Subject: 24 V brushless motor with Hall sensors, 57 mm frame

Hello,

We make small electric motors and want to add a brushless DC motor with Hall sensors in our round 57 mm frame. It goes to builders of label feeders and small belt conveyors, who have their own drivers. We expect to make 20,000 a year. It is a middle-priced product, so cost matters, but not ahead of running life.

It runs on 24 V and gives 0.16 N·m continuously at 3,500 rpm, and 0.48 N·m for a second when a loaded belt starts. The drivers supply 4 A continuously and 15 A at peak. The belt pulls on the shaft with 60 N, 10 mm from the mounting face, and there may be 20 N along the shaft. We want 10,000 running hours, indoors and dry, in air up to 40 °C. Most brackets are metal, a few are plastic. The winding must stay within class B, 130 °C.

The brackets exist already. They have four M4 screws on a 43 mm circle, which enter the motor by 5 mm, and a bore for a 28 h8 pilot, 1.5 mm high. The shaft is 8 mm and stands 20 mm out of the face; the clamped pulley covers its outer 12 mm and needs h7 there. Apart from pilot and shaft, nothing may stand proud of the face. Behind it there is room 63 mm across and 58 mm long, leads not counted. The motor may weigh 500 g.

Three phase leads and five sensor leads, at least 250 mm long, leave at the side. A tug on them must not reach the connections.

On our line coil ends are connected by hand, so every connection counts. There is no station for picking shims or adjusting sensors: as assembled, the sensors must switch within 10 electrical degrees of their true place.

Regards

# The design

## What belt and driver ask

- Output: 0.16 N·m × 367 rad/s = 59 W.
- With bearing centres 5 and 47 mm behind the face, the belt loads the front bearing with 60 × 57 / 42 = 81 N and the rear one with 21 N.
- Two limits come from the line: few hand-made joints, and no adjustment of end play or sensors.

## Layout

| Choice | Taken | Alternative, and why it loses |
|---|---|---|
| Rotor | inside | Outside: the spinning can needs a fixed guard within the 63 mm space, and winding heat leaves only through the hub. |
| Body | bare stack clamped between two bells | A tube 1.5 mm thick over the 14.9 mm of open stack adds about 11 g, a piece and a joint in the heat path. |
| Poles and slots | 4 and 6 | 2 poles double the flux per pole. The yoke grows from 3.8 to about 7.6 mm and leaves 2.6 of the 6.4 mm for coils. 6 poles and 9 slots make 18 coil ends instead of 12: 120,000 more joints a year. |
| Front bearing | 608 | A thin 8 × 16 × 5 bearing, rated about 1,300 N, lasts roughly 5,500 h at full load. |
| Sensor field | separate ring magnet | The rotor magnets' end field must cross a 1.5 mm disc and a 2.2 mm gap; the ring is 1.15 mm away. |

The stack is 54 mm across and 18.9 long, and enters each bell by 2 mm. Three M2.5 × 35 screws run in grooves behind three teeth and engage the rear bell by 5.4 mm. At 0.5 N·m each pulls up to 0.5 / (0.2 × 0.0025) = 1,000 N. With friction of 0.15, 3,000 N at 26 mm radius holds about 12 N·m, against 0.48 needed. Their heads are 2.1 high in pockets 2.8 deep, so the bracket lies flat.

## Turns between current and voltage

Each tooth carries 37 turns of 0.75 mm wire, opposite coils in series and the three pairs in star. I estimate 0.047 N·m/A, or 4.9 V per 1,000 rpm, to be tested.

- Resistance between lines: 4 × 37 turns × 0.072 m × 0.0175 / 0.442 = 0.42 Ω cold, about 0.58 Ω hot.
- Rated current is about 3.5 A and peak about 11 A.
- At 3,500 rpm the motor needs 17.2 + 3.5 × 0.58 = 19.2 V.
- 31 turns would draw 4.2 A, over the driver's limit. 48 turns in the same space would need 25 V.

## Rotor and air gap

Four neodymium arcs, 3 mm thick, sit between ribs of the core. Their 64° width is chosen for low cogging, estimated at 0.01 N·m. A 0.2 mm stainless sleeve makes the rotor 26.9 mm in a 28 mm bore: 0.55 mm of air a side. Peak torque shears the magnets' glue by 48 N over about 830 mm², under 0.1 MPa. Brass discs at both ends are drilled for balance.

The shaft is most exposed at the circlip groove, 7.6 mm across: 60 N × 11.5 mm / 43 mm³ = 16 MPa, or about 50 MPa with a notch factor of 3. That is low for hardened 420, which endures over 300 MPa in rotating bending.

## End play without shims

The front outer ring is fixed in its seat with retaining compound; a circlip and a collar hold its inner ring. The rear outer ring slides. A three-turn wave spring, 4.6 mm free and 2.5 fitted, pushes it with 12 × 2.1 = 25 N. If lengths vary by ±0.4 mm the force stays between 20 and 30 N, so no shim is picked.

With 50 N along the shaft and 81 N across it, the 608 (about 3,300 N) carries an equivalent 140 N. That gives about 60,000 h at 3,500 rpm. The rear 626, with an equivalent load of about 70 N, lasts longer.

## Sensor timing by shape

Three Hall latches stand 60° apart, which is 120 electrical degrees. The ring is keyed to a carrier whose pegs enter the core; the sensor board sits on posts of the stator's insulator. The worst plays add up, in degrees of the shaft and with sideways shifts counted at the sensors' radius: pocket 0.7, holder pegs 0.6, board studs 0.5, insulator pegs 0.6, carrier pegs 0.4, ring keys 0.4, magnets 0.7. The sum is 3.9°, or 7.8 electrical.

## Coil ends and leads

Twelve pins in the rear insulator take the coil ends and pass through the board, whose tracks make the series links and the star. No coil is joined to another by hand. The wraps lie level with the end turns, so a solder bath would reach the winding; they are soldered with an iron.

Phase leads are AWG 20, sensor leads AWG 26. They leave between two coils through a slit grommet in the rear bell. A cable tie bears on the grommet's flange, and the flange on the bell's wall, so a pull ends there.

## Heat

Hot copper loses 3.5² × 0.58 = 7.1 W; with iron I estimate 10 W. On metal (4 K/W from the case, 3.5 K/W from winding to case) the winding reaches 40 + 40 + 25 = 105 °C. A one-second stall at 11 A puts 70 W into four coils that hold about 16 J/K: 4 K more. A plastic bracket takes next to no heat, and the case alone sheds it at about 5.5 K/W: 40 + 55 + 25 = 120 °C, and 124 °C after a start. The case is then at 95 °C; the builders have yet to confirm that their plastic brackets bear this and that nobody can touch it. The winding's heat sets the length of the stack. At 16.1 mm, with 43 turns of 0.7 mm wire for the same torque per ampere, the winding would reach 130 °C on plastic, with no margin, and 136 °C after a start. The longer stack costs about 37 g of steel, copper and magnet. Whether it cools the winding enough is to be tested on a plastic bracket.

## Pieces at 20,000 a year

| Pieces | Material | Process and what it asks |
|---|---|---|
| Front and rear bell | aluminium A380 | die cast, 1° draft outside and 2° inside; painted, then seat and spigot bored in one chucking |
| Stator and rotor sheets, 54 each | electrical steel M270-35A, 0.35 mm | progressive die; half-shears interlock, and the last sheet is pierced to take them |
| Insulators, sensor holder, ring carrier | PA6-GF30 | injection moulded |
| Slot liners, winding guard | PET film | die cut; liners folded hot |
| Coils | enamelled copper | needle-wound on the teeth, varnished |
| Hall board | FR4, 1.6 mm | etched and soldered |
| Shaft | stainless steel 420 | turned, knurled, hardened, ground |
| Balance discs | brass C260 | stamped |
| Rotor sleeve | stainless steel 304 | cut from thin tube |
| Grommet | NBR | compression moulded |

Bought: 608 and 626 bearings (shielded, C3), magnets, sensor ring, Hall latches, pins, circlip, wave spring, cable tie and tie screws.

## Assembly and service

1. Stack the stator, add liners, insulators and pins, wind, solder, varnish.
2. Fit the board with its sensors and leads, stake it, solder the pins to it, tie the leads, add the grommet.
3. Press disc and core on the shaft, glue the magnets, add second disc, sleeve, carrier and ring. Balance, then fit bearings and circlip.
4. Stand the rear bell open side up. Add spring, stator and rotor, then the front bell with its film stuck in and retaining compound in its seat, and tighten the screws.

The magnets pull the rotor sideways, so it goes in on a guide. In service the motor is exchanged whole.

## Check against the brief

| Target | Verdict |
|---|---|
| 0.16 N·m at 3,500 rpm; 0.48 N·m for 1 s | to be tested; 3.5 and 11 A calculated |
| Driver, 4 A and 15 A | to be tested with the torque |
| 60 N across, 20 N along the shaft | met: 50 MPa in the groove with its notch, against over 300; 81 N on the front bearing, good for 60,000 h. At its weakest the spring only equals a 20 N inward push; the compound holds the rest |
| 10,000 h | bearings met by calculation, 60,000 h; grease and winding to be tested, and the NBR grommet at 95 °C; silicone if it hardens |
| Class B in air of 40 °C | to be tested on both: 105 °C estimated on metal; on plastic 120 °C, and 120 + 4 = 124 °C after a start |
| M4 screws entering 5 mm, 43 mm circle | met: bosses tapped through 6.2 mm, a film behind |
| Pilot 28 h8 × 1.5; face flat | met; screw heads 0.7 mm below |
| Shaft 8 h7 on the outer 12 mm, 20 mm long | met over 12.5 mm, the 0.4 mm end chamfer included; nearer the face it is k5 for the bearing, and a longer hub may bind |
| 63 × 58 mm room | met: 57.1 with paint × 54.4 |
| 500 g | to be weighed; about 490 g estimated |
| Leads of 250 mm, safe from a tug | length met, 300 mm; pull to be tested |
| Sensors within 10° | plays give 7.8° and leave 2.2° for the parts' tolerances, to be added up, and for magnetisation and switching points to be tested; if that is too little, the sensor pockets and holder pegs must fit closer |
| No shims or sensor adjustment | shims met, 20 to 30 N over ±0.4 mm; sensors depend on the test in the row above |
| Middle price | not costed; parts and hand work to be priced before release |

Still open: all eight leads are taken, so there is no temperature sensor and the driver must limit the current, to 3.5 A rms over any minute. At the 4 A it can supply, the winding on plastic would reach 40 + 67 + 33 = 140 °C. The builders must say whether their drivers can be set so; if not, the motor needs a temperature sensor and two more leads.

Trade-offs I accept: twelve coil ends are still wrapped and soldered by hand. Only bearing shields, the grommet and the film behind the M4 holes keep dust out.

design.py (build123d, millimetres) builds the pieces and their assembly, and ends with product, the parts list, where each made piece names the folder of its shop programs. Its other words: bodies: what moves as one, the first standing still; joins: how the copies of a body hold; joints: a tree, each at 0 in the pose drawn; flexible: thin and springy; cables: drawn only; order: each copy with the way it comes from, and how far; show: about six seconds of the product at work; stands: false if it is held, hung or bolted down; mounted: what a wall, door or bench holds; set: formed after fitting; in_place: wound, tied or threaded where it sits; yearly: how many are made in a year; spec: the ratings, loads, sizes and flows of such a product; drives: what moves each axis; tolerances: datums, sizes and fits that matter, by piece. Part 1 of 2:

FILE: design.py
"""Round 57 mm brushless DC motor: 24 V, three phases, four poles, six slots, Hall sensors, flying leads."""

import math

from build123d import *

# Places along the motor are measured from the mounting face toward the rear; angles start at the upper tie screw.

# Bells
BELL_D = 57  # at the rims
FRONT_L, REAR_L = 15.5, 16
DRAFT_OUT, DRAFT_IN = 1, 2
ROOM_D = 52.9  # inside, at the shoulder that the stack bears on
FLOOR_T, REAR_FLOOR_T = 3, 2
SPIGOT = 2  # how far the stack enters each bell
SKIM_D, SKIM_R, FRONT_SKIM, REAR_SKIM = 46, 0.4, 6.6, 7.6  # the screw bosses are bored so far below the shoulder, clear of the insulators' cheeks
CAST_R, ROOT_R = 0.8, 0.6
STOCK, RIM_STOCK = 0.5, 0.8  # cast on for machining
LEAD_IN = 0.3
RIM_BREAK = 0.25  # the rims' outer edges
PILOT_D, PILOT_H = 28, 1.5
UNDERCUT_W, UNDERCUT_DEEP, UNDERCUT_R = 0.5, 0.1, 0.2  # at the pilot's root, so that a flange lies flat on the face
OPENING_D = 12
CLIP_ROOM_D, CLIP_ROOM_Z = 17, 0.3  # recess for the circlip
HUB_WALL = 2.4
RIB_T, FRONT_RIB_Z = 2, 5.4
MOUNT_D, MOUNT_PITCH, MOUNT_CIRCLE, MOUNTS = 4, 0.7, 43, 4  # four M4 on a 43 mm circle
MOUNT_BOSS_D, MOUNT_BOSS_Z = 8, 6.2  # tapped right through: 6 of full thread, and a screw may enter 6
MOUNT_LEANS = (27, 0, 0, -27)  # two of these bosses merge with those of the tie screws
MOUNT_SINK_D = 4.3
MOUNT_CORE_D, MOUNT_CORE_DEEP = 2.9, 5.5
TIE_ANGLE = 15  # from the upper mounting hole to the upper tie screw
TIE_CIRCLE, TIES = 51, 3
TIE_D, TIE_PITCH, TIE_HOLE = 2.5, 0.45, 2.9
TIE_L, TIE_THREAD = 35, 14
TIE_BOSS_D, TIE_DEEP, TIE_DRILL_DEEP = 5, 10, 11
POCKET_W, POCKET_DEEP = 6, 2.8
LEDGE_R, LEDGE_Z = 21, 4.6  # the floor is thicker under the pockets
BACK_R = 1  # the rear bell's outer edge
CAP_D, CAP_H = 24, 8  # the rear bearing's boss
CAP_RELIEF_D, CAP_RELIEF = 13, 0.3
EXIT_ANGLE = 270  # the leads leave between two coils
NOTCH_W, NOTCH_L, NOTCH_TAPER = 8, 8.2, 6  # its mouth is wider than the grommet's nose
DRILL_POINT = 140

# Stator
STATOR_D, STATOR_PLAY = 54, 0.06
SHEET_T, SHEETS = 0.35, 54  # both stacks are built to their height +-0.2, with more or fewer sheets as the strip runs
GROOVE_W = 3
BORE_D, SLOTS = 28, 6
TOOTH_W, SHOE_U, FLOOR_U, FLOOR_V = 7, 15, 21.9, 7.7  # along (u) and across (v) a tooth
SLOT_OPEN, SLOT_NECK, SLOT_R = 2.4, 15, 0.5
LOCK_D, LOCK_H, LOCK_GRIP, STATOR_LOCK_R = 1.5, 0.2, 0.02, 24.8  # interlocking half-shears
PEG_HOLE, PEG_D, PEG_L, PEG_R = 2, 1.75, 2.5, 24  # locate the insulators
LINER_T, LINER_SHORT, LINER_OVER = 0.25, 0.8, 1  # the liners stand out of the stack at both ends
PLATE_D, PLATE_T, PLATE_GAP, PLATE_PLAY = 50.4, 1.2, 0.6, 0.05  # insulators: the part that lies round the liners' ends
FORMER_T, FORMER_R, BEND_R = 1.6, 0.35, 0.7  # over each tooth, and the first layer's bend round former and liner
CHEEK_T, CHEEK_OVER, CHEEK_IN_W, CHEEK_OUT_W, CHEEK_REAR_W = 0.95, 0.5, 13.4, 15, 7.1  # they stand above the winding by CHEEK_OVER
POST_T, POST_W, POST_H, POST_R = 2, 4, 8, 23.9  # on the yoke, behind the slots
POST_ANGLES = (90, 210, 330)
STUD_D, STUD_HEAD_D, STUD_HEAD_H = 1.4, 2.4, 0.7  # heat-staked over the board
TERMINAL_D, TERMINAL_GRIP, TERMINAL_R, TERMINAL_ANGLE = 1, 0.05, 23.8, 15  # a pin on each side of each tooth
TERMINAL_BOSS_D, TERMINAL_BOSS_H = 2.7, 4.2
MOULD_DRAFT, MOULD_R = 0.6, 0.25
WIRE_D, WIRE_OVER, WIRE_PITCH = 0.75, 0.77, 0.8  # bare, over the enamel, and as laid
LAYER_TURNS = (7, 6, 6, 6, 6, 6)  # 37 turns
CROSSED, CLIMB = 0.85, 0.1  # from layer to layer where they cross, and the lift of a layer's last turn
WRAP_TURNS, WRAP_PITCH, START_Z = 2, 1, 1.7  # each end of a coil round its pin, and the start's way over the insulator
GUARD_BORE, GUARD_T, GUARD_NOTCH_D = 28, 0.25, 7  # film between the mounting bosses and the winding
TAIL = 0.8  # soldered ends behind the board

# Board, sensors and leads
BOARD_D, BOARD_BORE, BOARD_T, BOARD_NOTCH_D, BOARD_HOLE = 51, 20.6, 1.6, 6.8, 1.6
TERMINAL_HOLE, PIN_HOLE, PHASE_HOLE, SIGNAL_HOLE = 1.3, 0.75, 1.1, 0.7
HALL_ANGLES = (240, 300, 360)  # 120 electrical degrees apart
HALL_R, HALL_W, HALL_T, HALL_H, HALL_PITCH, HALL_LEG = 11.9, 4, 1.5, 3, 1.27, 0.4  # TO-92S
HOLDER_IN, HOLDER_OUT, HOLDER_BASE, HOLDER_H, HOLDER_W, HOLDER_PLAY = 10.6, 13.8, 1.3, 4.2, 6.2, 0.15
HOLDER_PEG_D, HOLDER_PEG_HOLE, HOLDER_PEG_R, HOLDER_PEG_ANGLES = 1.2, 1.4, 12.2, (270, 330)
PHASE_D, SIGNAL_D = 1.6, 1  # AWG 20 and AWG 26
PHASE_U, PHASE_PITCH, SIGNAL_U, SIGNAL_PITCH = 17.6, 1.7, 19.3, 1.5  # the lead holes: a triangle and a row
FLANGE_U, FLANGE_W, FLANGE_GRIP = 24.6, 11.8, 0.2  # the grommet's flange, squeezed between stack and board
GROMMET_GRIP, LEAD_SQUEEZE, SLIT = 0.45, 0.1, 0.5  # its oversize in the notch, its grip a side on the bundle, and the slit that takes the leads in
STRAP_W, STRAP_T, LOCK_HEAD, LOCK_HEAD_H, LOCK_WALL = 2, 0.9, 3.6, 2.8, 0.8  # cable tie
HUB_GAP = 1.8  # from the board to the rear hub, over the soldered ends

# Rotor
SHAFT_D, SHAFT_OUT = 8, 20
STEP_Z, STEP_W, STEP_DEEP = -7, 0.5, 0.15  # grinding relief between the shaft end and the bearing journal
CENTRE_D = 1.8
SHAFT_CHAMFER = 0.4
COLLAR_D, SEAT_D, NECK_D = 10, 9, 8
KNURL_GRIP, CARRIER_GRIP = 0.1, 0.05  # on the knurl: stamped and moulded bores
JOURNAL_GRIP, END_PLAY = 0.003, 0.01  # journals k5, for bearings of clearance C3; the shaft end is h7, so that the bearing slides over it
KNURL_OVER = 4  # how far the knurl runs into the ring carrier
CORE_D, ROTOR_LOCK_R = 20.1, 8
SPACER_W, SPACER_U, SPACER_R, BED_ARC = 4.4, 10.5, 0.2, 61  # the core's ribs between the magnets, and the beds between these
INDEX_ANGLES, INDEX_R = (0, 180), 7.4  # under the north poles: holes in core and discs, pegs and keys on the carrier, notches in the ring
INDEX_D, INDEX_L, INDEX_HOLE, DISC_HOLE = 1.9, 6, 2, 2.2  # the pegs find the core before the carrier meets the knurl
KEY_W, KEY_R, KEY_PLAY = 1.5, 7.7, 0.05
POLES, MAGNET_T, MAGNET_ARC, MAGNET_L = 4, 3, 64, 18.5  # this arc all but cancels the cogging of six slots
GLUE = 0.05
SLEEVE_D, SLEEVE_T = 26.9, 0.2
DISC_D, DISC_T = 26, 1.5
RING_D, RING_BORE, RING_L = 20, 14, 3.5
CARRIER_D, CARRIER_T = 18, 1.7

# Standard parts
FRONT_BEARING = (8, 22, 7, 12.5)  # 608: bore, outside, width, inner ring
REAR_BEARING = (6, 19, 6, 10.2)  # 626
FRONT_BEARING_Z, SHIELD, BEARING_PLAY = 1.5, 0.8, 0.03
FRONT_SEAT_D, REAR_SEAT_D = FRONT_BEARING[1] + 0.02, REAR_BEARING[1] + 0.01  # room for retaining compound in front; behind, the middle of H7
CLIP_T, CLIP_GROOVE_D, CLIP_GROOVE_W = 0.8, 7.6, 0.9  # DIN 471 8 x 0.8
WAVE_D, WAVE_BORE, WAVE_T, WAVE_H, WAVE_TURNS = 18.6, 15.8, 0.3, 2.5, 3  # 4.6 high when free, 12 N/mm: 20 to 30 N over +-0.4

# Places that follow
STACK_L = SHEETS * SHEET_T
STACK_Z = FRONT_L - SPIGOT
STACK_END = STACK_Z + STACK_L
REAR_RIM_Z = STACK_END - SPIGOT
BACK_Z = REAR_RIM_Z + REAR_L
BOARD_Z = STACK_END + POST_H
COLLAR_Z = FRONT_BEARING_Z + FRONT_BEARING[2]
SEAT_Z = STACK_Z - DISC_T
SLEEVE_L = STACK_L + 2 * DISC_T
CARRIER_Z = STACK_END + DISC_T
SEAT_END = CARRIER_Z + KNURL_OVER
REAR_BEARING_Z = BOARD_Z + BOARD_T + HUB_GAP
SHAFT_END = REAR_BEARING_Z + REAR_BEARING[2]
REAR_HUB_Z = BACK_Z - REAR_BEARING_Z  # in the rear bell, from its back
REAR_SEAT_Z = REAR_HUB_Z - REAR_BEARING[2] - WAVE_H
END_D, FRONT_JOURNAL_D, REAR_JOURNAL_D = SHAFT_D - END_PLAY, FRONT_BEARING[0] + JOURNAL_GRIP, REAR_BEARING[0] + JOURNAL_GRIP
COIL_IN, COIL_OUT, FORMER_W = SHOE_U + LINER_T, FLOOR_U - LINER_T, TOOTH_W + 2 * LINER_T
LINER_L = STACK_L + 2 * LINER_OVER
NESTED = WIRE_PITCH * math.sin(math.radians(60))  # from layer to layer, where each turn lies in the groove of two others
FRONT_BUILD, REAR_BUILD = (WIRE_PITCH + (len(LAYER_TURNS) - 1) * step for step in (NESTED, CROSSED))
WRAP_R = (TERMINAL_D + WIRE_PITCH) / 2
TERMINAL_L = POST_H + BOARD_T + TAIL - PLATE_T
BUNDLE_W, BUNDLE_H, BUNDLE_Z = 5 * SIGNAL_D, PHASE_D + SIGNAL_D, PLATE_T + STRAP_T  # five thin leads on three thick ones, from the stack's end
TOOTH_ANGLES = [k * 360 / SLOTS for k in range(SLOTS)]
TIE_ANGLES = [k * 360 / TIES for k in range(TIES)]
TERMINAL_ANGLES = [a + side * TERMINAL_ANGLE for a in TOOTH_ANGLES for side in (-1, 1)]
PEG_ANGLES = [a for a in TOOTH_ANGLES if a not in TIE_ANGLES]
MOUNT_ANGLES = [k * 360 / MOUNTS - TIE_ANGLE for k in range(MOUNTS)]
UP = (Align.CENTER, Align.CENTER, Align.MIN)
DOWN = (Align.CENTER, Align.CENTER, Align.MAX)

# Each lead: colour, diameter, place in its row, its loop above the stack, and its way behind the motor to the floor.
LEADS = {
    "U": ("#d8b020", PHASE_D, -1, (39.8, 42.5, 276), [(88, 22, 29), (106, 1, 19), (114, -18, 13), (123, -33, 8), (129, -49, 5)]),
    "W": ("#161616", PHASE_D, 0, (40.3, 42, 278.5), [(87, 27, 31), (115, 5, 20), (131, -8, 14), (137, -22, 10), (143, -40, 6)]),
    "V": ("#b02030", PHASE_D, 1, (38.3, 39, 280.5), [(86, 18, 25), (106, -4, 15), (119, -22, 8), (127, -35, 5), (134, -47, 2)]),
    "HALL_V": ("#12805f", SIGNAL_D, -1, (40.8, 38, 280), [(77, 14, 33), (105, -2, 23), (122, -12, 17), (141, -18, 13), (152, -32, 10)]),
    "GND": ("#161616", SIGNAL_D, -2, (40.8, 41, 279), [(90, 30, 29), (117, 7, 18), (135, -6, 12), (138, -22, 8), (138, -43, 4)]),
    "HALL_W": ("#dcdcd4", SIGNAL_D, 0, (39.3, 39, 282), [(90, 25, 27), (106, -3, 17), (118, -19, 10), (128, -33, 6), (140, -42, 3)]),
    "HALL_U": ("#23408e", SIGNAL_D, 2, (37.3, 38.5, 285.5), [(86, 24, 30), (112, 2, 19), (121, -16, 13), (127, -29, 9), (130, -48, 6)]),
    "+5V": ("#b02030", SIGNAL_D, 1, (38.8, 37.5, 283), [(82, 21, 32), (113, 4, 22), (125, -13, 15), (125, -28, 12), (124, -51, 8)]),
}


def tan(degrees):
    return math.tan(math.radians(degrees))


def turned(angle, u, v=0):
    """The point u along and v across the radius at that angle."""
    c, s = math.cos(math.radians(angle)), math.sin(math.radians(angle))
    return u * c - v * s, u * s + v * c


def around(radius, angles, z=0):
    """Places on a circle, each with its x pointing outward."""
    return [Rot(0, 0, a) * Pos(radius, 0, z) for a in angles]


def profile(points):
    """An outline through these corners; a third number rounds that corner."""
    with BuildSketch() as sketch:
        Polygon(*[p[:2] for p in points], align=None)
        for x, y, radius in (p for p in points if len(p) == 3):
            fillet(sketch.vertices().sort_by_distance((x, y, 0))[0], radius)
    return sketch.sketch


def section(points):
    """A half section through (radius, z) corners, to revolve about z."""
    return Plane.XZ * profile(points)


def drilled(d, deep, sink_d):
    """The half section of a blind hole from z = 0, with its countersink and the drill's point."""
    return section([(0, 0), (sink_d / 2, 0), (d / 2, (sink_d - d) / 2), (d / 2, deep), (0, deep + d / 2 / tan(DRILL_POINT / 2))])


def tapped(d, pitch, deep, drill_deep, sink_d):
    """A blind tapped hole from z = 0."""
    with BuildPart() as hole:
        revolve(drilled(d - pitch, drill_deep, sink_d), Axis.Z)
        Cylinder(d / 2, deep, align=UP)
    return hole.part


def outer_r(below_rim):
    return BELL_D / 2 - below_rim * tan(DRAFT_OUT)


def inner_r(below_rim):
    return ROOM_D / 2 - (below_rim - SPIGOT) * tan(DRAFT_IN)


def room_section(length, floor, bearing_d, hub_z, centre, ledge=()):
    """Inside of a cast bell: the cored bearing seat, the hub, the floor and the wall."""
    seat_r, hub_r, top = bearing_d / 2 - STOCK, bearing_d / 2 + HUB_WALL, length + RIM_STOCK
    foot, blend = ledge[-1][1] if ledge else floor, min(CAST_R, (hub_z - floor) / 2)
    return section([
        *centre, (seat_r, hub_z), (hub_r, hub_z, blend), (hub_r + (hub_z - floor) * tan(2 * DRAFT_IN), floor, blend), *ledge,
        (inner_r(length - foot), foot, CAST_R), (inner_r(-RIM_STOCK), top), (0, top)])


def boss(radius, d, floor, top, lean=0):
    """A drafted boss on the x axis, from the floor up to top and run out into the wall; it leans over to a neighbour that is close."""
    with BuildPart() as lump:
        with BuildSketch(Plane.XY.offset(top)):
            if lean:
                Polygon((radius, 0), (BELL_D * 0.6, 0), turned(lean, BELL_D / 2 + 1.5), align=None)
                offset(amount=d / 2)
            else:
                SlotCenterPoint((BELL_D / 2, 0), (radius, 0), d)
        extrude(amount=-(top - floor + STOCK), taper=-DRAFT_IN, dir=(0, 0, 1))
        fillet(lump.edges().group_by(Axis.Z)[-1], ROOT_R)
    return lump.part


def rib(start, end, top):
    flare = (top - FLOOR_T + STOCK) * tan(2 * DRAFT_IN)
    with BuildPart() as web:
        with BuildSketch(Plane.YZ.offset(start)) as outline:
            Polygon((-RIB_T / 2, top), (-RIB_T / 2 - flare, FLOOR_T - STOCK), (RIB_T / 2 + flare, FLOOR_T - STOCK), (RIB_T / 2, top), align=None)
            fillet(outline.vertices().group_by(Axis.Y)[-1], ROOT_R)
        extrude(amount=end - start)
    return web.part


def spigot_cut(length, skim):
    """Turned off the open end of a bell: the rim, the bore for the stack, the shoulder and the inner sides of the screw bosses."""
    r, inside, shoulder, top = STATOR_D / 2, TIE_CIRCLE / 2 - TIE_BOSS_D, length - SPIGOT, length + 2 * RIM_STOCK
    return section([
        (inside, shoulder - skim), (SKIM_D / 2, shoulder - skim, SKIM_R), (SKIM_D / 2, shoulder), (r, shoulder), (r, length - LEAD_IN), (r + LEAD_IN, length),
        (BELL_D / 2 - RIM_BREAK, length), (BELL_D / 2 + RIM_BREAK, length - 2 * RIM_BREAK), (BELL_D / 2 + RIM_BREAK, top), (inside, top)])


def seat_cut(d, floor, mouth):
    """A bearing seat with its lead-in."""
    return section([(0, floor), (d / 2, floor), (d / 2, mouth - LEAD_IN), (d / 2 + LEAD_IN, mouth), (0, mouth)])


def front_bell_outside():
    """What the cover half of the die forms."""
    top, pilot_r = FRONT_L + RIM_STOCK, PILOT_D / 2 + STOCK
    with BuildPart() as body:
        revolve(section([
            (0, -PILOT_H), (pilot_r, -PILOT_H), (pilot_r + 0.1, -STOCK), (outer_r(FRONT_L + STOCK), -STOCK),
            (outer_r(-RIM_STOCK), top), (0, top)]), Axis.Z)
        with BuildSketch(Plane.XY.offset(POCKET_DEEP)):  # pockets for the screw heads
            with PolarLocations(TIE_CIRCLE / 2 + POCKET_W / 2, TIES):
                SlotCenterToCenter(POCKET_W, POCKET_W)
        extrude(amount=-(POCKET_DEEP + 2 * STOCK), taper=-DRAFT_IN, mode=Mode.SUBTRACT)
        mouths = body.edges().filter_by(lambda e: e.bounding_box().size.Z > POCKET_DEEP and e.length < 2 * POCKET_DEEP and math.hypot(e.center().X, e.center().Y) > STATOR_D / 2)
        fillet(mouths, CAST_R)
        with Locations(*around(MOUNT_CIRCLE / 2, MOUNT_ANGLES, -STOCK)):  # cored leads of the mounting holes
            Cone(MOUNT_CORE_D / 2, MOUNT_CORE_D / 2 - MOUNT_CORE_DEEP * tan(DRAFT_IN), MOUNT_CORE_DEEP, align=UP, mode=Mode.SUBTRACT)
    return body.part


def front_bell_room():
    """What the ejector half forms."""
    seat_z, seat_r = FRONT_BEARING_Z + STOCK, FRONT_BEARING[1] / 2 - STOCK
    centre = [
        (0, -PILOT_H), (OPENING_D / 2, -PILOT_H), (OPENING_D / 2 + 0.2, CLIP_ROOM_Z), (CLIP_ROOM_D / 2, CLIP_ROOM_Z, CAST_R),
        (CLIP_ROOM_D / 2 + 0.15, seat_z), (seat_r - 0.25, seat_z, CAST_R)]
    ledge = [(LEDGE_R - 1.5, FLOOR_T, 1.5), (LEDGE_R, LEDGE_Z, 1.5)]
    mounts = [Rot(0, 0, a) * boss(MOUNT_CIRCLE / 2, MOUNT_BOSS_D, FLOOR_T, MOUNT_BOSS_Z, lean) for a, lean in zip(MOUNT_ANGLES, MOUNT_LEANS)]
    ties = [Rot(0, 0, a) * boss(TIE_CIRCLE / 2, TIE_BOSS_D, FLOOR_T, STACK_Z + STOCK) for a in TIE_ANGLES]
    ribs = [Rot(0, 0, a) * rib(FRONT_BEARING[1] / 2 + 1, MOUNT_CIRCLE / 2, FRONT_RIB_Z) for a in MOUNT_ANGLES]
    with BuildPart() as room:
        revolve(room_section(FRONT_L, FLOOR_T, FRONT_BEARING[1], COLLAR_Z, centre, ledge), Axis.Z)
        for lumps in (mounts, ties, ribs):
            add(lumps, mode=Mode.SUBTRACT)
            fillet(room.edges(Select.NEW), ROOT_R)
    return room.part


def make_front_bell():
    with BuildPart() as bell:
        add(front_bell_outside())
        add(front_bell_room(), mode=Mode.SUBTRACT)
        revolve(spigot_cut(FRONT_L, FRONT_SKIM), Axis.Z, mode=Mode.SUBTRACT)
        revolve(seat_cut(FRONT_SEAT_D, FRONT_BEARING_Z, COLLAR_Z), Axis.Z, mode=Mode.SUBTRACT)
        revolve(section([  # mounting face and pilot h8
            (PILOT_D / 2 - LEAD_IN, -PILOT_H), (PILOT_D / 2, LEAD_IN - PILOT_H), (PILOT_D / 2, -UNDERCUT_W), (PILOT_D / 2 - UNDERCUT_DEEP, -UNDERCUT_W / 2),
            (PILOT_D / 2 - UNDERCUT_DEEP, 0, UNDERCUT_R), (BELL_D, 0), (BELL_D, -PILOT_H)]), Axis.Z, mode=Mode.SUBTRACT)
        with Locations(*around(MOUNT_CIRCLE / 2, MOUNT_ANGLES)):
            Cylinder(MOUNT_D / 2, FRONT_L, align=UP, mode=Mode.SUBTRACT)
            Cone(MOUNT_SINK_D / 2, 0, MOUNT_SINK_D / 2, align=UP, mode=Mode.SUBTRACT)
        with PolarLocations(TIE_CIRCLE / 2, TIES):
            Cylinder(TIE_HOLE / 2, FRONT_L, align=UP, mode=Mode.SUBTRACT)
    return bell.part


def rear_bell_outside():
    """The rear bell stands on its back, z = 0, with the rim up."""
    top = REAR_L + RIM_STOCK
    with BuildPart() as body:
        revolve(section([
            (0, -CAP_H), (CAP_D / 2 - CAP_H * tan(2 * DRAFT_IN), -CAP_H, 1.5), (CAP_D / 2, 0, CAST_R), (outer_r(REAR_L), 0, BACK_R),
            (outer_r(-RIM_STOCK), top), (0, top)]), Axis.Z)
    return body.part


def notch_outline(rise):
    """The notch for the grommet, across the wall, from its floor up by rise."""
    flare, floor = rise * tan(NOTCH_TAPER), REAR_L - NOTCH_L
    with BuildSketch() as outline:
        Polygon((-NOTCH_W / 2, floor), (NOTCH_W / 2, floor), (NOTCH_W / 2 + flare, floor + rise), (-NOTCH_W / 2 - flare, floor + rise), align=None)
        fillet(outline.vertices().group_by(Axis.Y)[0], CAST_R)
    return outline.sketch


def rear_bell_room():
    seat_z, seat_r, relief_z = REAR_SEAT_Z + STOCK, REAR_BEARING[1] / 2 - STOCK, REAR_SEAT_Z - CAP_RELIEF
    centre = [(0, relief_z), (CAP_RELIEF_D / 2 - 0.8, relief_z), (CAP_RELIEF_D / 2, seat_z), (seat_r - 0.25, seat_z, CAST_R)]
    ties = [Rot(0, 0, a) * boss(TIE_CIRCLE / 2, TIE_BOSS_D, REAR_FLOOR_T, REAR_L - SPIGOT + STOCK) for a in TIE_ANGLES]
    with BuildPart() as room:
        revolve(room_section(REAR_L, REAR_FLOOR_T, REAR_BEARING[1], REAR_HUB_Z, centre), Axis.Z)
        add(ties, mode=Mode.SUBTRACT)
        fillet(room.edges(Select.NEW), ROOT_R)
        extrude(Rot(0, 0, -EXIT_ANGLE) * (Plane.YZ * notch_outline(NOTCH_L + RIM_STOCK)).moved(Pos(FLANGE_U, 0, 0)), amount=BELL_D / 2 - FLANGE_U + 1)
    return room.part


def make_rear_bell():
    with BuildPart() as bell:
        add(rear_bell_outside())
        add(rear_bell_room(), mode=Mode.SUBTRACT)
        revolve(spigot_cut(REAR_L, REAR_SKIM), Axis.Z, mode=Mode.SUBTRACT)
        revolve(seat_cut(REAR_SEAT_D, REAR_SEAT_Z, REAR_HUB_Z), Axis.Z, mode=Mode.SUBTRACT)
        with Locations(*[place * Rot(180, 0, 0) for place in around(TIE_CIRCLE / 2, TIE_ANGLES, REAR_L - SPIGOT)]):
            add(tapped(TIE_D, TIE_PITCH, TIE_DEEP, TIE_DRILL_DEEP, TIE_D), mode=Mode.SUBTRACT)
    return bell.part


def slot_corners():
    """One winding slot about the x axis: from the neck along a shoe, a tooth and the yoke, and back."""
    side = [(SLOT_NECK, SLOT_OPEN / 2)] + [turned(180 / SLOTS, u, -v) for u, v in ((SHOE_U, TOOTH_W / 2), (FLOOR_U, TOOTH_W / 2), (FLOOR_U, FLOOR_V))]
    return side + [(x, -y) for x, y in reversed(side)]


def slot_punch():
    """The slot with its opening into the bore: corners and their radii."""
    inside = BORE_D / 2 - 2
    return [(inside, SLOT_OPEN / 2, SLOT_R), *[(x, y, SLOT_R) for x, y in slot_corners()], (inside, -SLOT_OPEN / 2, SLOT_R)]


STATOR_LOCKS = around(STATOR_LOCK_R, [a + 180 / SLOTS for a in TOOTH_ANGLES])
POLE_ANGLES = [k * 360 / POLES for k in range(POLES)]
ROTOR_LOCKS = around(ROTOR_LOCK_R, [a + 180 / POLES for a in POLE_ANGLES])


def lamination(outline, locks, pierced):
    """One sheet. Its half-shears are pressed into the pits of the next; the last sheet has holes in their place."""
    with BuildPart() as sheet:
        extrude(outline, amount=SHEET_T)
        with Locations(*locks):
            Cylinder(LOCK_D / 2, SHEET_T if pierced else LOCK_H, align=UP, mode=Mode.SUBTRACT)
            if not pierced:
                with Locations((0, 0, SHEET_T)):
                    Cylinder((LOCK_D + LOCK_GRIP) / 2, LOCK_H, align=UP)
    return sheet.part


def stator_outline():
    with BuildSketch() as slot:
        Polygon(*[p[:2] for p in slot_punch()], align=None)
        fillet(slot.vertices(), SLOT_R)
    with BuildSketch() as outline:
        Circle((STATOR_D - STATOR_PLAY) / 2)
        Circle(BORE_D / 2, mode=Mode.SUBTRACT)
        with PolarLocations(0, SLOTS, 180 / SLOTS):
            add(slot.sketch, mode=Mode.SUBTRACT)
        with PolarLocations(TIE_CIRCLE / 2 + GROOVE_W / 2, TIES):
            SlotCenterToCenter(GROOVE_W, GROOVE_W, mode=Mode.SUBTRACT)
        with Locations(*around(PEG_R, PEG_ANGLES)):
            Circle(PEG_HOLE / 2, mode=Mode.SUBTRACT)
    return outline.sketch


def make_stator_lamination():
    return lamination(stator_outline(), STATOR_LOCKS, pierced=False)


def make_stator_end_lamination():
    return lamination(stator_outline(), STATOR_LOCKS, pierced=True)


def liner_corners():
    """The slot's wall, less a little at each shoe's tip."""
    tip, root, *middle = slot_corners()[:-1]
    start = Vector(tip) + (Vector(root) - Vector(tip)).normalized() * LINER_SHORT
    return [(start.X, start.Y), root, *middle, (start.X, -start.Y)]


def make_slot_liner():
    with BuildPart() as liner:
        with BuildSketch():
            with BuildLine():
                FilletPolyline(*liner_corners(), radius=SLOT_R)
                offset(amount=LINER_T, side=Side.RIGHT)
            make_face()
        extrude(amount=LINER_L)
    return liner.part


def insulator(build, cheek_w):
    """Lies on the stack at z = 0: a ring and six arms round the liners' ends, and over each arm a former between two cheeks, which shut the liners in."""
    arm_w, arm_u = TOOTH_W - 2 * PLATE_PLAY, COIL_IN - CHEEK_T
    with BuildPart() as plate:
        with BuildSketch():
            Circle(PLATE_D / 2)
            with BuildSketch(mode=Mode.SUBTRACT):
                RegularPolygon(FLOOR_U + PLATE_PLAY, SLOTS, major_radius=False, rotation=180 / SLOTS)
                RegularPolygon(slot_corners()[3][0] + PLATE_PLAY, SLOTS, major_radius=False, mode=Mode.INTERSECT)
            with Locations(*around(arm_u, TOOTH_ANGLES)):
                Rectangle(COIL_OUT + CHEEK_T - arm_u, arm_w, align=(Align.MIN, Align.CENTER))
            with PolarLocations(TIE_CIRCLE / 2, TIES):
                Circle(TIE_BOSS_D / 2 + PLATE_GAP, mode=Mode.SUBTRACT)
        extrude(amount=PLATE_T)
        with BuildPart(mode=Mode.PRIVATE) as former:
            with BuildSketch(Plane.YZ.offset(COIL_IN - CHEEK_T / 2)) as bridge:
                with Locations((0, PLATE_T)):
                    Rectangle(arm_w, FORMER_T - PLATE_T, align=(Align.CENTER, Align.MIN))
                fillet(bridge.vertices().group_by(Axis.Y)[-1], FORMER_R)
            extrude(amount=COIL_OUT - COIL_IN + CHEEK_T)
            with BuildSketch(Plane.XY.offset(PLATE_T)):
                with Locations((COIL_IN - CHEEK_T / 2, 0)):
                    RectangleRounded(CHEEK_T, CHEEK_IN_W, 0.3)
                with Locations((COIL_OUT + CHEEK_T / 2, 0)):
                    RectangleRounded(CHEEK_T, cheek_w, 0.3)
            extrude(amount=FORMER_T + build + CHEEK_OVER - PLATE_T, taper=MOULD_DRAFT)
        with PolarLocations(0, SLOTS):
            add(former.part)
        with Locations(*around(PEG_R, PEG_ANGLES)):
            Cylinder(PEG_D / 2, PEG_L, align=DOWN)
        chamfer(plate.edges().group_by(Axis.Z)[0], LEAD_IN)
    return plate.part


def make_front_insulator():
    return insulator(FRONT_BUILD, CHEEK_OUT_W)


def rear_insulator(staked):
    """With a boss for each terminal pin, and three posts for the board, whose studs are straight as moulded. Each coil starts through the gap between cheek and boss."""
    stud = BOARD_T if staked else BOARD_T + STUD_HEAD_H * (STUD_HEAD_D / STUD_D) ** 2
    with BuildPart() as plate:
        add(insulator(REAR_BUILD, CHEEK_REAR_W))
        with BuildSketch(Plane.XY.offset(PLATE_T)):
            with Locations(*around(TERMINAL_R, TERMINAL_ANGLES)):
                Circle(TERMINAL_BOSS_D / 2)
                Circle((TERMINAL_D - TERMINAL_GRIP) / 2, mode=Mode.SUBTRACT)
        extrude(amount=TERMINAL_BOSS_H - PLATE_T)
        with BuildSketch(Plane.XY.offset(PLATE_T)):
            with Locations(*around(POST_R, POST_ANGLES)):
                RectangleRounded(POST_T, POST_W, 2 * MOULD_R)
        extrude(amount=POST_H - PLATE_T, taper=MOULD_DRAFT)
        with Locations(*around(POST_R, POST_ANGLES, POST_H)):
            Cylinder(STUD_D / 2, stud, align=UP)
            if staked:
                with Locations((0, 0, BOARD_T)):
                    Cylinder(STUD_HEAD_D / 2, STUD_HEAD_H, align=UP)
        if not staked:
            chamfer(plate.edges().group_by(Axis.Z)[-1], LEAD_IN)
        with Locations((*turned(EXIT_ANGLE, FLANGE_U), 0)):  # a flat for the grommet's foot
            Box(PLATE_D, PLATE_D, 2 * PLATE_T, rotation=(0, 0, EXIT_ANGLE), align=(Align.MIN, Align.CENTER, Align.CENTER), mode=Mode.SUBTRACT)
    return plate.part


def make_rear_insulator():
    return rear_insulator(staked=True)


def make_terminal_pin():
    with BuildPart() as pin:
        Cylinder(TERMINAL_D / 2, TERMINAL_L, align=UP)
        chamfer(pin.edges().filter_by(GeomType.CIRCLE), LEAD_IN)
    return pin.part


def guard_corners():
    """The rim of the winding guard, with a notch for each screw boss: corners and their radii."""
    step, half, r = 360 / TIES, GUARD_NOTCH_D / 2, PLATE_D / 2
    arc = step / 2 - math.degrees(math.asin((half + 1) / r))
    mouth = (r - half * math.sin(math.radians(step / 2 - arc))) / math.cos(math.radians(step / 2 - arc))
    notch = [(mouth, -half, 0.5), (TIE_CIRCLE / 2 - half, -half, 2), (TIE_CIRCLE / 2 - half, half, 2), (mouth, half, 0.5)]
    return [p for a in TIE_ANGLES for p in (*[(*turned(a, u, v), radius) for u, v, radius in notch], (*turned(a + step / 2, r / math.cos(math.radians(arc))), r))]


def make_winding_guard():
    """Stuck on the four mounting bosses: it closes their holes and covers the metal that lies nearest the winding."""
    with BuildPart() as guard:
        with BuildSketch():
            add(profile(guard_corners()))
            Circle(GUARD_BORE / 2, mode=Mode.SUBTRACT)
        extrude(amount=GUARD_T)
    return guard.part


def wrap_corners(side, first):
    """Round the pin on that side of the tooth, upward from its boss, beginning at that corner of a square."""
    u, v = turned(side * TERMINAL_ANGLE, TERMINAL_R)
    z, rise = STACK_L / 2 + TERMINAL_BOSS_H + WIRE_PITCH / 2, Vector(0, 0, WRAP_PITCH / 4)
    square = [(-1, -1), (-1, 1), (1, 1), (1, -1)]
    return [(Vector(u + a * WRAP_R, v + b * WRAP_R, z) + rise * k, WRAP_R, rise) for k in range(4 * WRAP_TURNS) for a, b in [square[(first + k) % 4]]]


def coil_corners():
    """The wire's way from its start pin round one tooth to its end pin: each corner as (u, v, z), its bend radius, and its shift across the bend.
    z = 0 is the middle of the stack. The layers nest in the slots and at the front end, and cross only at the rear end, where the wire moves on one lane."""
    u, step = (COIL_IN + COIL_OUT + (LAYER_TURNS[0] - 0.5) * WIRE_PITCH) / 2, -WIRE_PITCH / 2
    start, end, face, level = wrap_corners(-1, 3), wrap_corners(1, 2), STACK_L / 2 + FORMER_T, Vector()
    wrap, v, z = start[0][0], (FORMER_W + WIRE_PITCH) / 2, STACK_L / 2 + START_Z
    corners = [(corner + rise, radius, -rise) for corner, radius, rise in reversed(start)]
    corners += [(Vector(p), WRAP_R, level) for p in ((wrap.X, -v, wrap.Z), (wrap.X, -v, z), (u, -v, z))]
    for layer, turns in enumerate(LAYER_TURNS):
        lift, shift = WIRE_PITCH / 2 + layer * NESTED, Vector(step, 0, 0)
        v, front, rear, radius = FORMER_W / 2 + lift, -face - lift, face + WIRE_PITCH / 2 + layer * CROSSED, BEND_R + lift
        for turn in range(turns):
            if layer or turn:
                corners += [(Vector(u, v, rear), radius, shift), (Vector(u + step, -v, rear), radius, shift)]
                u += 2 * step
            if turn < turns - 1 or layer == len(LAYER_TURNS) - 1:
                corners += [(Vector(u, -v, front), radius, level), (Vector(u, v, front), radius, level)]
            else:
                corners += [(Vector(u, -v, front - CLIMB), radius, shift), (Vector(u + step, v + NESTED, front - CLIMB), radius, level)]
                u += step
        step = -step
    return [*corners, (Vector(u, v, wrap.Z), WRAP_R, Vector(0, end[0][0].Y - v, 0)), *end]


def coil_bends():
    """Each quarter turn: its start, its end, the wire's way into it and out of it, its radius and its shift."""
    corners = coil_corners()
    ways = [(b - a - shift).normalized() for (a, _, shift), (b, *_) in zip(corners, corners[1:])]
    ways = [ways[3], *ways, ways[-4]]  # the wraps go on round their pins
    return [(corner - come * radius, corner + go * radius + shift, come, go, radius, shift) for (corner, radius, shift), come, go in zip(corners, ways, ways[1:])]


def make_coil():
    bends = coil_bends()
    first, _, heading, *_ = bends[0]
    with BuildPart() as coil:
        with BuildLine() as path:
            reached = first
            for start, end, come, go, radius, shift in bends:
                if (start - reached).length > 0.001:
                    Line(reached, start)
                if shift.length:
                    helix = [start + come * (radius * math.sin(t * math.pi / 2)) + go * (radius - radius * math.cos(t * math.pi / 2)) + shift * share for t, share in ((0.25, 0.2), (0.5, 0.5), (0.75, 0.8))]
                    Spline(start, *helix, end, tangents=(come, go), tangent_scalars=(1, 1))
                else:
                    TangentArc(start, end, tangent=come)
                reached = end
        with BuildSketch(Plane(first, z_dir=heading)):
            Circle(WIRE_OVER / 2)
        sweep(path=path.wire())
    return coil.part


def lead_place(name):
    """A lead's hole in the board (u, v), and its place in the bundle (v, z from the stack's end)."""
    _, d, k, *_ = LEADS[name]
    if d == PHASE_D:
        return (PHASE_U if k else PHASE_U - PHASE_PITCH, k * PHASE_PITCH), (k * d, BUNDLE_Z + d / 2)
    return (SIGNAL_U, k * SIGNAL_PITCH), (k * d, BUNDLE_Z + PHASE_D + d / 2)


def lead_hole(name):
    return turned(EXIT_ANGLE, *lead_place(name)[0])


def make_hall_board():
    """Its parts face the stator, so it lies turned over about x: y runs the other way."""
    holes = [(turned(a, TERMINAL_R), TERMINAL_HOLE) for a in TERMINAL_ANGLES]
    holes += [(turned(a, HALL_R, k * HALL_PITCH), PIN_HOLE) for a in HALL_ANGLES for k in (-1, 0, 1)]
    holes += [(lead_hole(name), PHASE_HOLE if lead[1] == PHASE_D else SIGNAL_HOLE) for name, lead in LEADS.items()]
    holes += [(turned(a, POST_R), BOARD_HOLE) for a in POST_ANGLES] + [(turned(a, HOLDER_PEG_R), HOLDER_PEG_HOLE) for a in HOLDER_PEG_ANGLES]
    with BuildPart() as board:
        with BuildSketch():
            Circle(BOARD_D / 2)
            Circle(BOARD_BORE / 2, mode=Mode.SUBTRACT)
            with PolarLocations(TIE_CIRCLE / 2, TIES):
                Circle(BOARD_NOTCH_D / 2, mode=Mode.SUBTRACT)
            for (x, y), d in holes:
                with Locations((x, -y)):
                    Circle(d / 2, mode=Mode.SUBTRACT)
        extrude(amount=BOARD_T)
    return board.part


def make_sensor_holder():
    """An arc on the board, z = 0, with a pocket for each sensor that is open toward the ring magnet."""
    angles = [a - HALL_ANGLES[1] for a in HALL_ANGLES]
    pocket_out = HALL_R + HALL_T / 2 + HOLDER_PLAY
    with BuildPart() as holder:
        revolve(section([(HOLDER_IN, 0), (HOLDER_OUT, 0), (HOLDER_OUT, HOLDER_BASE), (HOLDER_IN, HOLDER_BASE)]).rotate(Axis.Z, angles[0]), Axis.Z, angles[-1] - angles[0])
        with Locations(*around(HOLDER_IN, angles)):
            Box(HOLDER_OUT - HOLDER_IN, HOLDER_W, HOLDER_H, align=(Align.MIN, Align.CENTER, Align.MIN))
        with Locations(*around(pocket_out, angles, HOLDER_BASE)):
            Box(2 * HALL_T, HALL_W + 2 * HOLDER_PLAY, HOLDER_H, align=(Align.MAX, Align.CENTER, Align.MIN), mode=Mode.SUBTRACT)
        with BuildSketch():  # slots for the legs
            with Locations(*around(HALL_R, angles)):
                SlotCenterToCenter(2 * HALL_PITCH, 1, rotation=90)
        extrude(amount=HOLDER_BASE, mode=Mode.SUBTRACT)
        with Locations(*around(HOLDER_PEG_R, [a - HALL_ANGLES[1] for a in HOLDER_PEG_ANGLES])):
            Cylinder(HOLDER_PEG_D / 2, BOARD_T, align=DOWN)
        chamfer(holder.edges().group_by(Axis.Z)[0], 0.2)
    return holder.part


def make_hall_sensor():
    """TO-92S, its branded face toward -x."""
    with BuildPart() as sensor:
        Box(HALL_T, HALL_W, HALL_H, align=UP)
        chamfer(sensor.edges().filter_by(Axis.Z).group_by(Axis.X)[0], 0.6)
        with GridLocations(0, HALL_PITCH, 1, 3):
            Box(HALL_LEG, HALL_LEG, HOLDER_BASE + BOARD_T + TAIL, align=DOWN)
    return sensor.part


def grommet_window():
    """In the rear bell's frame: the bundle's way through the grommet, the slit by which it goes in, and the room for the cable tie's head."""
    middle = REAR_L - SPIGOT - BUNDLE_Z - BUNDLE_H / 2
    top = middle - BUNDLE_H / 2 + LEAD_SQUEEZE
    with BuildPart() as window:
        with BuildSketch(Plane.YZ.offset(FLANGE_U)):
            with Locations((0, middle)):
                RectangleRounded(BUNDLE_W - 2 * LEAD_SQUEEZE, BUNDLE_H - 2 * LEAD_SQUEEZE, SIGNAL_D / 2)
                Rectangle(SLIT, POST_H, align=(Align.CENTER, Align.MAX))
        extrude(amount=BELL_D / 2 - FLANGE_U)
        with Locations((FLANGE_U, 0, top)):
            Box((LOCK_HEAD - STRAP_W) / 2 + LEAD_SQUEEZE, BUNDLE_W / 2 + STRAP_T + LOCK_WALL + LEAD_SQUEEZE, POST_H - BUNDLE_H, align=(Align.MIN, Align.MAX, Align.MAX))
    return window.part


def make_grommet():
    """Its flange stands between stack and board, and bears on the bell's wall; the tapered notch closes its slit. Drawn in the rear bell's frame, the notch on +x."""
    floor, shoulder, outside = REAR_L - NOTCH_L - GROMMET_GRIP, REAR_L - SPIGOT, outer_r(REAR_L / 2)
    low = shoulder - POST_H - FLANGE_GRIP
    with BuildPart() as grommet:
        revolve(section([(FLANGE_U, floor), (outside, floor), (outside, REAR_L), (STATOR_D / 2, REAR_L), (STATOR_D / 2, shoulder), (FLANGE_U, shoulder)]), Axis.Z)
        with BuildSketch(Plane.YZ.offset(FLANGE_U)):
            add(notch_outline(NOTCH_L))
            offset(amount=GROMMET_GRIP)
        extrude(amount=BELL_D, mode=Mode.INTERSECT)
        with BuildPart():
            revolve(section([(0, low), (inner_r(REAR_L - low) - LEAD_IN, low), (inner_r(NOTCH_L), REAR_L - NOTCH_L), (inner_r(SPIGOT), shoulder), (0, shoulder)]), Axis.Z)
            with Locations((FLANGE_U, 0, 0)):
                Box(BELL_D, FLANGE_W, REAR_L, align=(Align.MIN, Align.CENTER, Align.MIN), mode=Mode.INTERSECT)
        add(grommet_window(), mode=Mode.SUBTRACT)
    return grommet.part


def make_cable_tie():
    """Drawn tight round the bundle, which runs along x with its underside on z = 0; the tail is cut flush."""
    with BuildPart() as tie:
        with BuildSketch(Plane.YZ):
            with Locations((0, BUNDLE_H / 2)):
                RectangleRounded(BUNDLE_W + 2 * STRAP_T, BUNDLE_H + 2 * STRAP_T, SIGNAL_D / 2 + STRAP_T)
                RectangleRounded(BUNDLE_W, BUNDLE_H, SIGNAL_D / 2, mode=Mode.SUBTRACT)
        extrude(amount=STRAP_W / 2, both=True)
        with BuildSketch(Plane.XY.offset(BUNDLE_H)):
            with Locations((0, BUNDLE_W / 2 + STRAP_T + LOCK_WALL)):
                RectangleRounded(LOCK_HEAD, LOCK_HEAD, LOCK_WALL, align=(Align.CENTER, Align.MAX))
        extrude(amount=LOCK_HEAD_H)
    return tie.part


def make_shaft():
    """z = 0 lies in the mounting face. The seat of the core is knurled."""
    end, r, seat, rear, c = END_D / 2, FRONT_JOURNAL_D / 2, SEAT_D / 2, REAR_JOURNAL_D / 2, SHAFT_CHAMFER
    relief = SHAFT_D / 2 - STEP_DEEP
    centre, clip_z = CENTRE_D / 2 / tan(30), FRONT_BEARING_Z - CLIP_GROOVE_W
    with BuildPart() as shaft:
        revolve(section([
            (0, centre - SHAFT_OUT), (CENTRE_D / 2, -SHAFT_OUT), (end - c, -SHAFT_OUT), (end, c - SHAFT_OUT),
            (end, STEP_Z - STEP_W), (relief, STEP_Z - STEP_W), (relief, STEP_Z), (r, STEP_Z),
            (r, clip_z), (CLIP_GROOVE_D / 2, clip_z), (CLIP_GROOVE_D / 2, FRONT_BEARING_Z), (r, FRONT_BEARING_Z),
            (r, COLLAR_Z), (COLLAR_D / 2, COLLAR_Z), (COLLAR_D / 2, SEAT_Z), (seat, SEAT_Z),
            (seat, SEAT_END), (NECK_D / 2, SEAT_END + 1), (NECK_D / 2, REAR_BEARING_Z), (rear, REAR_BEARING_Z),
            (rear, SHAFT_END - c), (rear - c, SHAFT_END), (CENTRE_D / 2, SHAFT_END), (0, SHAFT_END - centre)]), Axis.Z)
    return shaft.part


INDEX_PLACES = around(INDEX_R, INDEX_ANGLES)
CORE_BORE, CARRIER_BORE = SEAT_D - KNURL_GRIP, SEAT_D - CARRIER_GRIP
MAGNET_OUT = CORE_D / 2 + GLUE + MAGNET_T


def core_corners():
    """The core's rim, a bed for each magnet and a rib between each two: corners and their radii."""
    r, half, lean = CORE_D / 2, SPACER_W / 2, math.radians(180 / POLES - BED_ARC / 2)
    root = (r - half * math.sin(lean)) / math.cos(lean)
    spacer = [(root, -half), (SPACER_U, -half), (SPACER_U, half), (root, half)]
    return [p for a in POLE_ANGLES for p in ((*turned(a, r / math.cos(math.radians(BED_ARC / 2))), r), *[(*turned(a + 180 / POLES, u, v), SPACER_R) for u, v in spacer])]


def rotor_outline():
    with BuildSketch() as outline:
        add(profile(core_corners()))
        Circle(CORE_BORE / 2, mode=Mode.SUBTRACT)
        with Locations(*INDEX_PLACES):
            Circle(INDEX_HOLE / 2, mode=Mode.SUBTRACT)
    return outline.sketch


def make_rotor_lamination():
    return lamination(rotor_outline(), ROTOR_LOCKS, pierced=False)


def make_rotor_end_lamination():
    return lamination(rotor_outline(), ROTOR_LOCKS, pierced=True)


def ring(d, bore, length):
    with BuildPart() as part:
        with BuildSketch():
            Circle(d / 2)
            Circle(bore / 2, mode=Mode.SUBTRACT)
        extrude(amount=length)
    return part.part


def make_magnet():
    inside = CORE_D / 2 + GLUE
    with BuildPart() as magnet:
        revolve(section([(inside, 0), (MAGNET_OUT, 0), (MAGNET_OUT, MAGNET_L), (inside, MAGNET_L)]).rotate(Axis.Z, -MAGNET_ARC / 2), Axis.Z, MAGNET_ARC)
        chamfer(magnet.edges().filter_by(Axis.Z), 0.2)
    return magnet.part


def make_rotor_sleeve():
    return ring(SLEEVE_D, SLEEVE_D - 2 * SLEEVE_T, SLEEVE_L)


def make_balance_disc():
    with BuildPart() as disc:
        add(ring(DISC_D, CORE_BORE, DISC_T))
        with Locations(*INDEX_PLACES):
            Cylinder(DISC_HOLE / 2, DISC_T, align=UP, mode=Mode.SUBTRACT)
    return disc.part


def make_ring_carrier():
    """Its pegs pass the rear disc into the core, and its keys clock the ring."""
    bore, hub, top = CARRIER_BORE / 2, RING_BORE / 2 - GLUE, CARRIER_T + RING_L
    with BuildPart() as carrier:
        revolve(section([
            (bore + LEAD_IN, 0), (CARRIER_D / 2, 0), (CARRIER_D / 2, CARRIER_T), (hub, CARRIER_T), (hub, top - LEAD_IN), (hub - LEAD_IN, top),
            (bore, top), (bore, LEAD_IN)]), Axis.Z)
        with Locations(*around(KEY_R, INDEX_ANGLES, CARRIER_T)):
            Box(KEY_W, KEY_W, RING_L - 2 * LEAD_IN, align=(Align.MAX, Align.CENTER, Align.MIN))
        with Locations(*INDEX_PLACES):
            Cylinder(INDEX_D / 2, INDEX_L, align=DOWN)
        chamfer(carrier.edges().group_by(Axis.Z)[0], LEAD_IN)
    return carrier.part


def make_sensor_ring():
    with BuildPart() as magnet:
        add(ring(RING_D, RING_BORE, RING_L))
        with Locations(*around(KEY_R + 2 * KEY_PLAY, INDEX_ANGLES)):
            Box(KEY_W, KEY_W + 2 * KEY_PLAY, RING_L, align=(Align.MAX, Align.CENTER, Align.MIN), mode=Mode.SUBTRACT)
    return magnet.part


def inner_ring(bore, d, width, shoulder):
    """With a step at each face, in which a shield's lip runs."""
    r, out, c = bore / 2, shoulder / 2, LEAD_IN
    with BuildPart() as race:
        revolve(section([
            (r + c, 0), (out - c, 0), (out - c, SHIELD), (out, SHIELD), (out, width - SHIELD), (out - c, width - SHIELD), (out - c, width),
            (r + c, width), (r, width - c), (r, c)]), Axis.Z)
    return race.part


def outer_ring(bore, d, width, shoulder):
    """With its shields, which lie a little below the faces."""
    r, land, c = d / 2, d / 2 - 1.6, LEAD_IN
    inside, lip, step = shoulder / 2 + BEARING_PLAY, shoulder / 2 - c + BEARING_PLAY, SHIELD - BEARING_PLAY
    with BuildPart() as race:
        revolve(section([
            (lip, c), (land, c), (land, 0), (r - c, 0), (r, c), (r, width - c), (r - c, width), (land, width), (land, width - c), (lip, width - c),
            (lip, width - step), (inside, width - step), (inside, step), (lip, step)]), Axis.Z)
    return race.part


def make_front_bearing_inner():
    return inner_ring(*FRONT_BEARING)


def make_front_bearing_outer():
    return outer_ring(*FRONT_BEARING)


def make_rear_bearing_inner():
    return inner_ring(*REAR_BEARING)


def make_rear_bearing_outer():
    return outer_ring(*REAR_BEARING)

def make_circlip():
    """DIN 471 8 x 0.8, sprung into its groove."""
    inner, lug, back, hole, wide, gap = CLIP_GROOVE_D / 2, 3.2, 1.5, 1.2, 2.4, 1.8
    across = (gap + wide) / 2
    with BuildPart() as clip:
        with BuildSketch() as flat:
            with Locations((0, 0.2 * back)):
                Circle(inner + 0.8 * back)
            with Locations((-across, -0.6 * inner), (across, -0.6 * inner)):
                Rectangle(wide, inner + lug, align=(Align.CENTER, Align.MAX))
            Circle(inner + lug, mode=Mode.INTERSECT)
            Circle(inner, mode=Mode.SUBTRACT)
            Rectangle(gap, inner + 2 * lug, align=(Align.CENTER, Align.MAX), mode=Mode.SUBTRACT)
            fillet(flat.vertices(), 0.15 * back)
            down = math.sqrt((inner + lug - hole) ** 2 - across**2)
            with Locations((-across, -down), (across, -down)):
                Circle(hole / 2, mode=Mode.SUBTRACT)
        extrude(amount=CLIP_T)
    return clip.part


def make_wave_washer():
    """Crest to crest, with a flat turn at each end; its turns are drawn as closed rings"""
    sink = 0.05
    rise = (WAVE_H - 2 * WAVE_T + sink) / WAVE_TURNS
    wave = (rise + sink - WAVE_T) / 2
    rims = [Edge.make_spline([(*turned(a, d / 2), wave + wave * math.cos(math.radians(3 * a))) for a in range(0, 360, 10)], periodic=True) for d in (WAVE_BORE, WAVE_D)]
    with BuildPart() as spring:
        with BuildPart(mode=Mode.PRIVATE) as turn:
            extrude(Face.make_surface_from_curves(*rims), amount=WAVE_T, dir=(0, 0, 1))
        with Locations((0, 0, 0), (0, 0, WAVE_H - WAVE_T)):
            add(ring(WAVE_D + sink, WAVE_BORE - sink, WAVE_T))
        with Locations(*[Pos(0, 0, WAVE_T - sink + k * rise) * Rot(0, 0, 60 * k) for k in range(WAVE_TURNS)]):
            add(turn.part)
    return spring.part


def pan_screw(d, length, head_d, head_h, point):
    """Pan head with a cross recess; the shank points to -z."""
    with BuildPart() as screw:
        revolve(section([
            (0, -length), (d / 2 - 0.3 * point, -length), (d / 2, point - length), (d / 2, 0), (head_d / 2, 0),
            (head_d / 2, 0.8 * head_h, 0.5 * head_h), (0.2 * head_d, head_h), (0, head_h)]), Axis.Z)
        with BuildPart(mode=Mode.SUBTRACT):
            with Locations((0, 0, head_h)):
                Box(head_d, 0.25 * d, head_h, align=DOWN)
                Box(0.25 * d, head_d, head_h, align=DOWN)
                Cone(0.15 * d, 0.3 * head_d, 0.7 * head_h, align=DOWN, mode=Mode.INTERSECT)
    return screw.part


def make_tie_screw():
    return pan_screw(TIE_D, TIE_L, 5, 2.1, 0.6)


# The motor lies on its rims, its axis along x and its shaft toward -x.
AXIS_Z = BELL_D / 2
MOTOR = Location(Plane((0, 0, AXIS_Z), x_dir=(0, 0, 1), z_dir=(1, 0, 0))) * Rot(0, 0, TIE_ANGLE)
OVER = Rot(180, 0, 0)


def at(z, angle=0, radius=0):
    return MOTOR * Rot(0, 0, angle) * Pos(radius, 0, z)


def spot(z, angle=0, u=0, v=0):
    return [round(c, 2) for c in (at(z, angle) * Pos(u, v, 0)).position]


def lead(name):
    """From its hole in the board through cable tie and grommet, up in a loop, and away behind the motor."""
    colour, d, _, (loop_z, loop_r, loop_angle), way = LEADS[name]
    (u, v), (side, height) = lead_place(name)
    heading = lambda angle, u, v, z: [round(a - b, 2) for a, b in zip(spot(z, angle, u, v), spot(0))]
    inside = [
        (spot(BOARD_Z, EXIT_ANGLE, u, v), heading(EXIT_ANGLE, 0, 0, -1)),
        (spot(STACK_END + height, EXIT_ANGLE, min(u + POST_H - height, FLANGE_U - STRAP_W), side), heading(EXIT_ANGLE, 1, 0, 0)),
        (spot(STACK_END + height, EXIT_ANGLE, BELL_D / 2, side), heading(EXIT_ANGLE, 1, 0, 0)),
        (spot(loop_z, loop_angle, loop_r), heading(loop_angle, 0.65, 0.15, 0.75)),
        (spot(loop_z + 20, loop_angle - 12, loop_r + 1.5), heading(loop_angle, 0, -0.2, 1))]
    points = [inside[-1][0], *way, way[-1]]
    outside = [(list(p), [round(c, 2) for c in (Vector(after) - Vector(before)).normalized()]) for before, p, after in zip(points, points[1:], points[2:])]
    return {"d": d, "finish": f"{colour} plastic", "through": [["stator", p, direction] for p, direction in inside + outside]}


if __name__ == "__main__":
    stator_sheet, rotor_sheet, liner, coil = make_stator_lamination(), make_rotor_lamination(), make_slot_liner(), make_coil()
    magnet, disc, sensor = make_magnet(), make_balance_disc(), make_hall_sensor()
    tie_screw, terminal = make_tie_screw(), make_terminal_pin()
    assembly = Compound(children=[
        at(0) * make_front_bell(),  # Front bell-1
        at(MOUNT_BOSS_Z) * make_winding_guard(),  # Winding guard-1
        at(BACK_Z) * OVER * make_rear_bell(),  # Rear bell-1
        *[at(POCKET_DEEP, a, TIE_CIRCLE / 2) * OVER * tie_screw for a in TIE_ANGLES],  # Tie screw
        *[at(STACK_Z + k * SHEET_T) * stator_sheet for k in range(SHEETS - 1)],  # Stator lamination
        at(STACK_END - SHEET_T) * make_stator_end_lamination(),  # Stator end lamination-1
        *[at(STACK_Z - LINER_OVER, a + 180 / SLOTS) * liner for a in TOOTH_ANGLES],  # Slot liner
        at(STACK_Z) * OVER * make_front_insulator(),  # Front insulator-1
        at(STACK_END) * make_rear_insulator(),  # Rear insulator-1
        *[at(STACK_END + PLATE_T, a, TERMINAL_R) * terminal for a in TERMINAL_ANGLES],  # Terminal pin
        *[at(STACK_Z + STACK_L / 2, a) * coil for a in TOOTH_ANGLES],  # Coil
        at(BOARD_Z + BOARD_T) * OVER * make_hall_board(),  # Hall board-1
        at(BOARD_Z, HALL_ANGLES[1]) * OVER * make_sensor_holder(),  # Sensor holder-1
        *[at(BOARD_Z - HOLDER_BASE, a, HALL_R) * OVER * sensor for a in HALL_ANGLES],  # Hall sensor
        at(STACK_END + BUNDLE_Z, EXIT_ANGLE, FLANGE_U - STRAP_W / 2) * make_cable_tie(),  # Cable tie-1
        at(BACK_Z, EXIT_ANGLE) * OVER * make_grommet(),  # Grommet-1
        at(0) * make_shaft(),  # Shaft-1
        *[at(STACK_Z + k * SHEET_T) * rotor_sheet for k in range(SHEETS - 1)],  # Rotor lamination
        at(STACK_END - SHEET_T) * make_rotor_end_lamination(),  # Rotor end lamination-1
        *[at(STACK_Z + GLUE, a) * magnet for a in POLE_ANGLES],  # Magnet
        *[at(z) * disc for z in (SEAT_Z, STACK_END)],  # Balance disc
        at(SEAT_Z) * make_rotor_sleeve(),  # Rotor sleeve-1
        at(CARRIER_Z) * make_ring_carrier(),  # Ring carrier-1
        at(CARRIER_Z + CARRIER_T) * make_sensor_ring(),  # Sensor ring-1
        at(FRONT_BEARING_Z) * make_front_bearing_inner(),  # Front bearing inner-1
        at(FRONT_BEARING_Z) * make_front_bearing_outer(),  # Front bearing outer-1
        at(REAR_BEARING_Z) * make_rear_bearing_inner(),  # Rear bearing inner-1
        at(REAR_BEARING_Z) * make_rear_bearing_outer(),  # Rear bearing outer-1
        at(FRONT_BEARING_Z - CLIP_T, 60) * make_circlip(),  # Circlip-1
        at(SHAFT_END) * make_wave_washer(),  # Wave washer-1
    ])


def copies(name, count):
    return [f"{name}-{k + 1}" for k in range(count)]


def put(names, way, travel):
    return {"put": [names] if isinstance(names, str) else names, "from": way, "travel": travel}


FRONT, REAR = [-1, 0, 0], [1, 0, 0]
OUTWARD = [round(c, 3) for c in at(0, EXIT_ANGLE).x_axis.direction]
STATOR_SHEETS = copies("Stator lamination", SHEETS - 1) + ["Stator end lamination-1"]
ROTOR_SHEETS = copies("Rotor lamination", SHEETS - 1) + ["Rotor end lamination-1"]
COILS, LINERS, MAGNETS, SENSORS = copies("Coil", SLOTS), copies("Slot liner", SLOTS), copies("Magnet", POLES), copies("Hall sensor", 3)
DISCS, TERMINALS = copies("Balance disc", 2), copies("Terminal pin", 2 * SLOTS)
IRON, NYLON = "electrical steel M270-35A", "PA6-GF30"

product = {
    "name": "57 mm brushless DC motor, 24 V, with Hall sensors",
    "yearly": 20000,
    "pieces": {
        # The mounting face, the pilot's side, the rims and the seats are turned bright after painting
        "Front bell": {"folder": "front_bell", "material": "aluminium A380", "finish": "black paint"},
        "Rear bell": {"folder": "rear_bell", "material": "aluminium A380", "finish": "black paint"},
        "Stator lamination": {"folder": "stator_lamination", "material": IRON, "finish": "black paint"},
        "Stator end lamination": {"folder": "stator_end_lamination", "material": IRON, "finish": "black paint"},
        "Slot liner": {"folder": "slot_liner", "material": "PET", "finish": "white plastic"},
        "Winding guard": {"folder": "winding_guard", "material": "PET", "finish": "white plastic"},
        "Front insulator": {"folder": "front_insulator", "material": NYLON, "finish": "#e6e0cc plastic"},
        "Rear insulator": {"folder": "rear_insulator", "material": NYLON, "finish": "#e6e0cc plastic", "set": True},
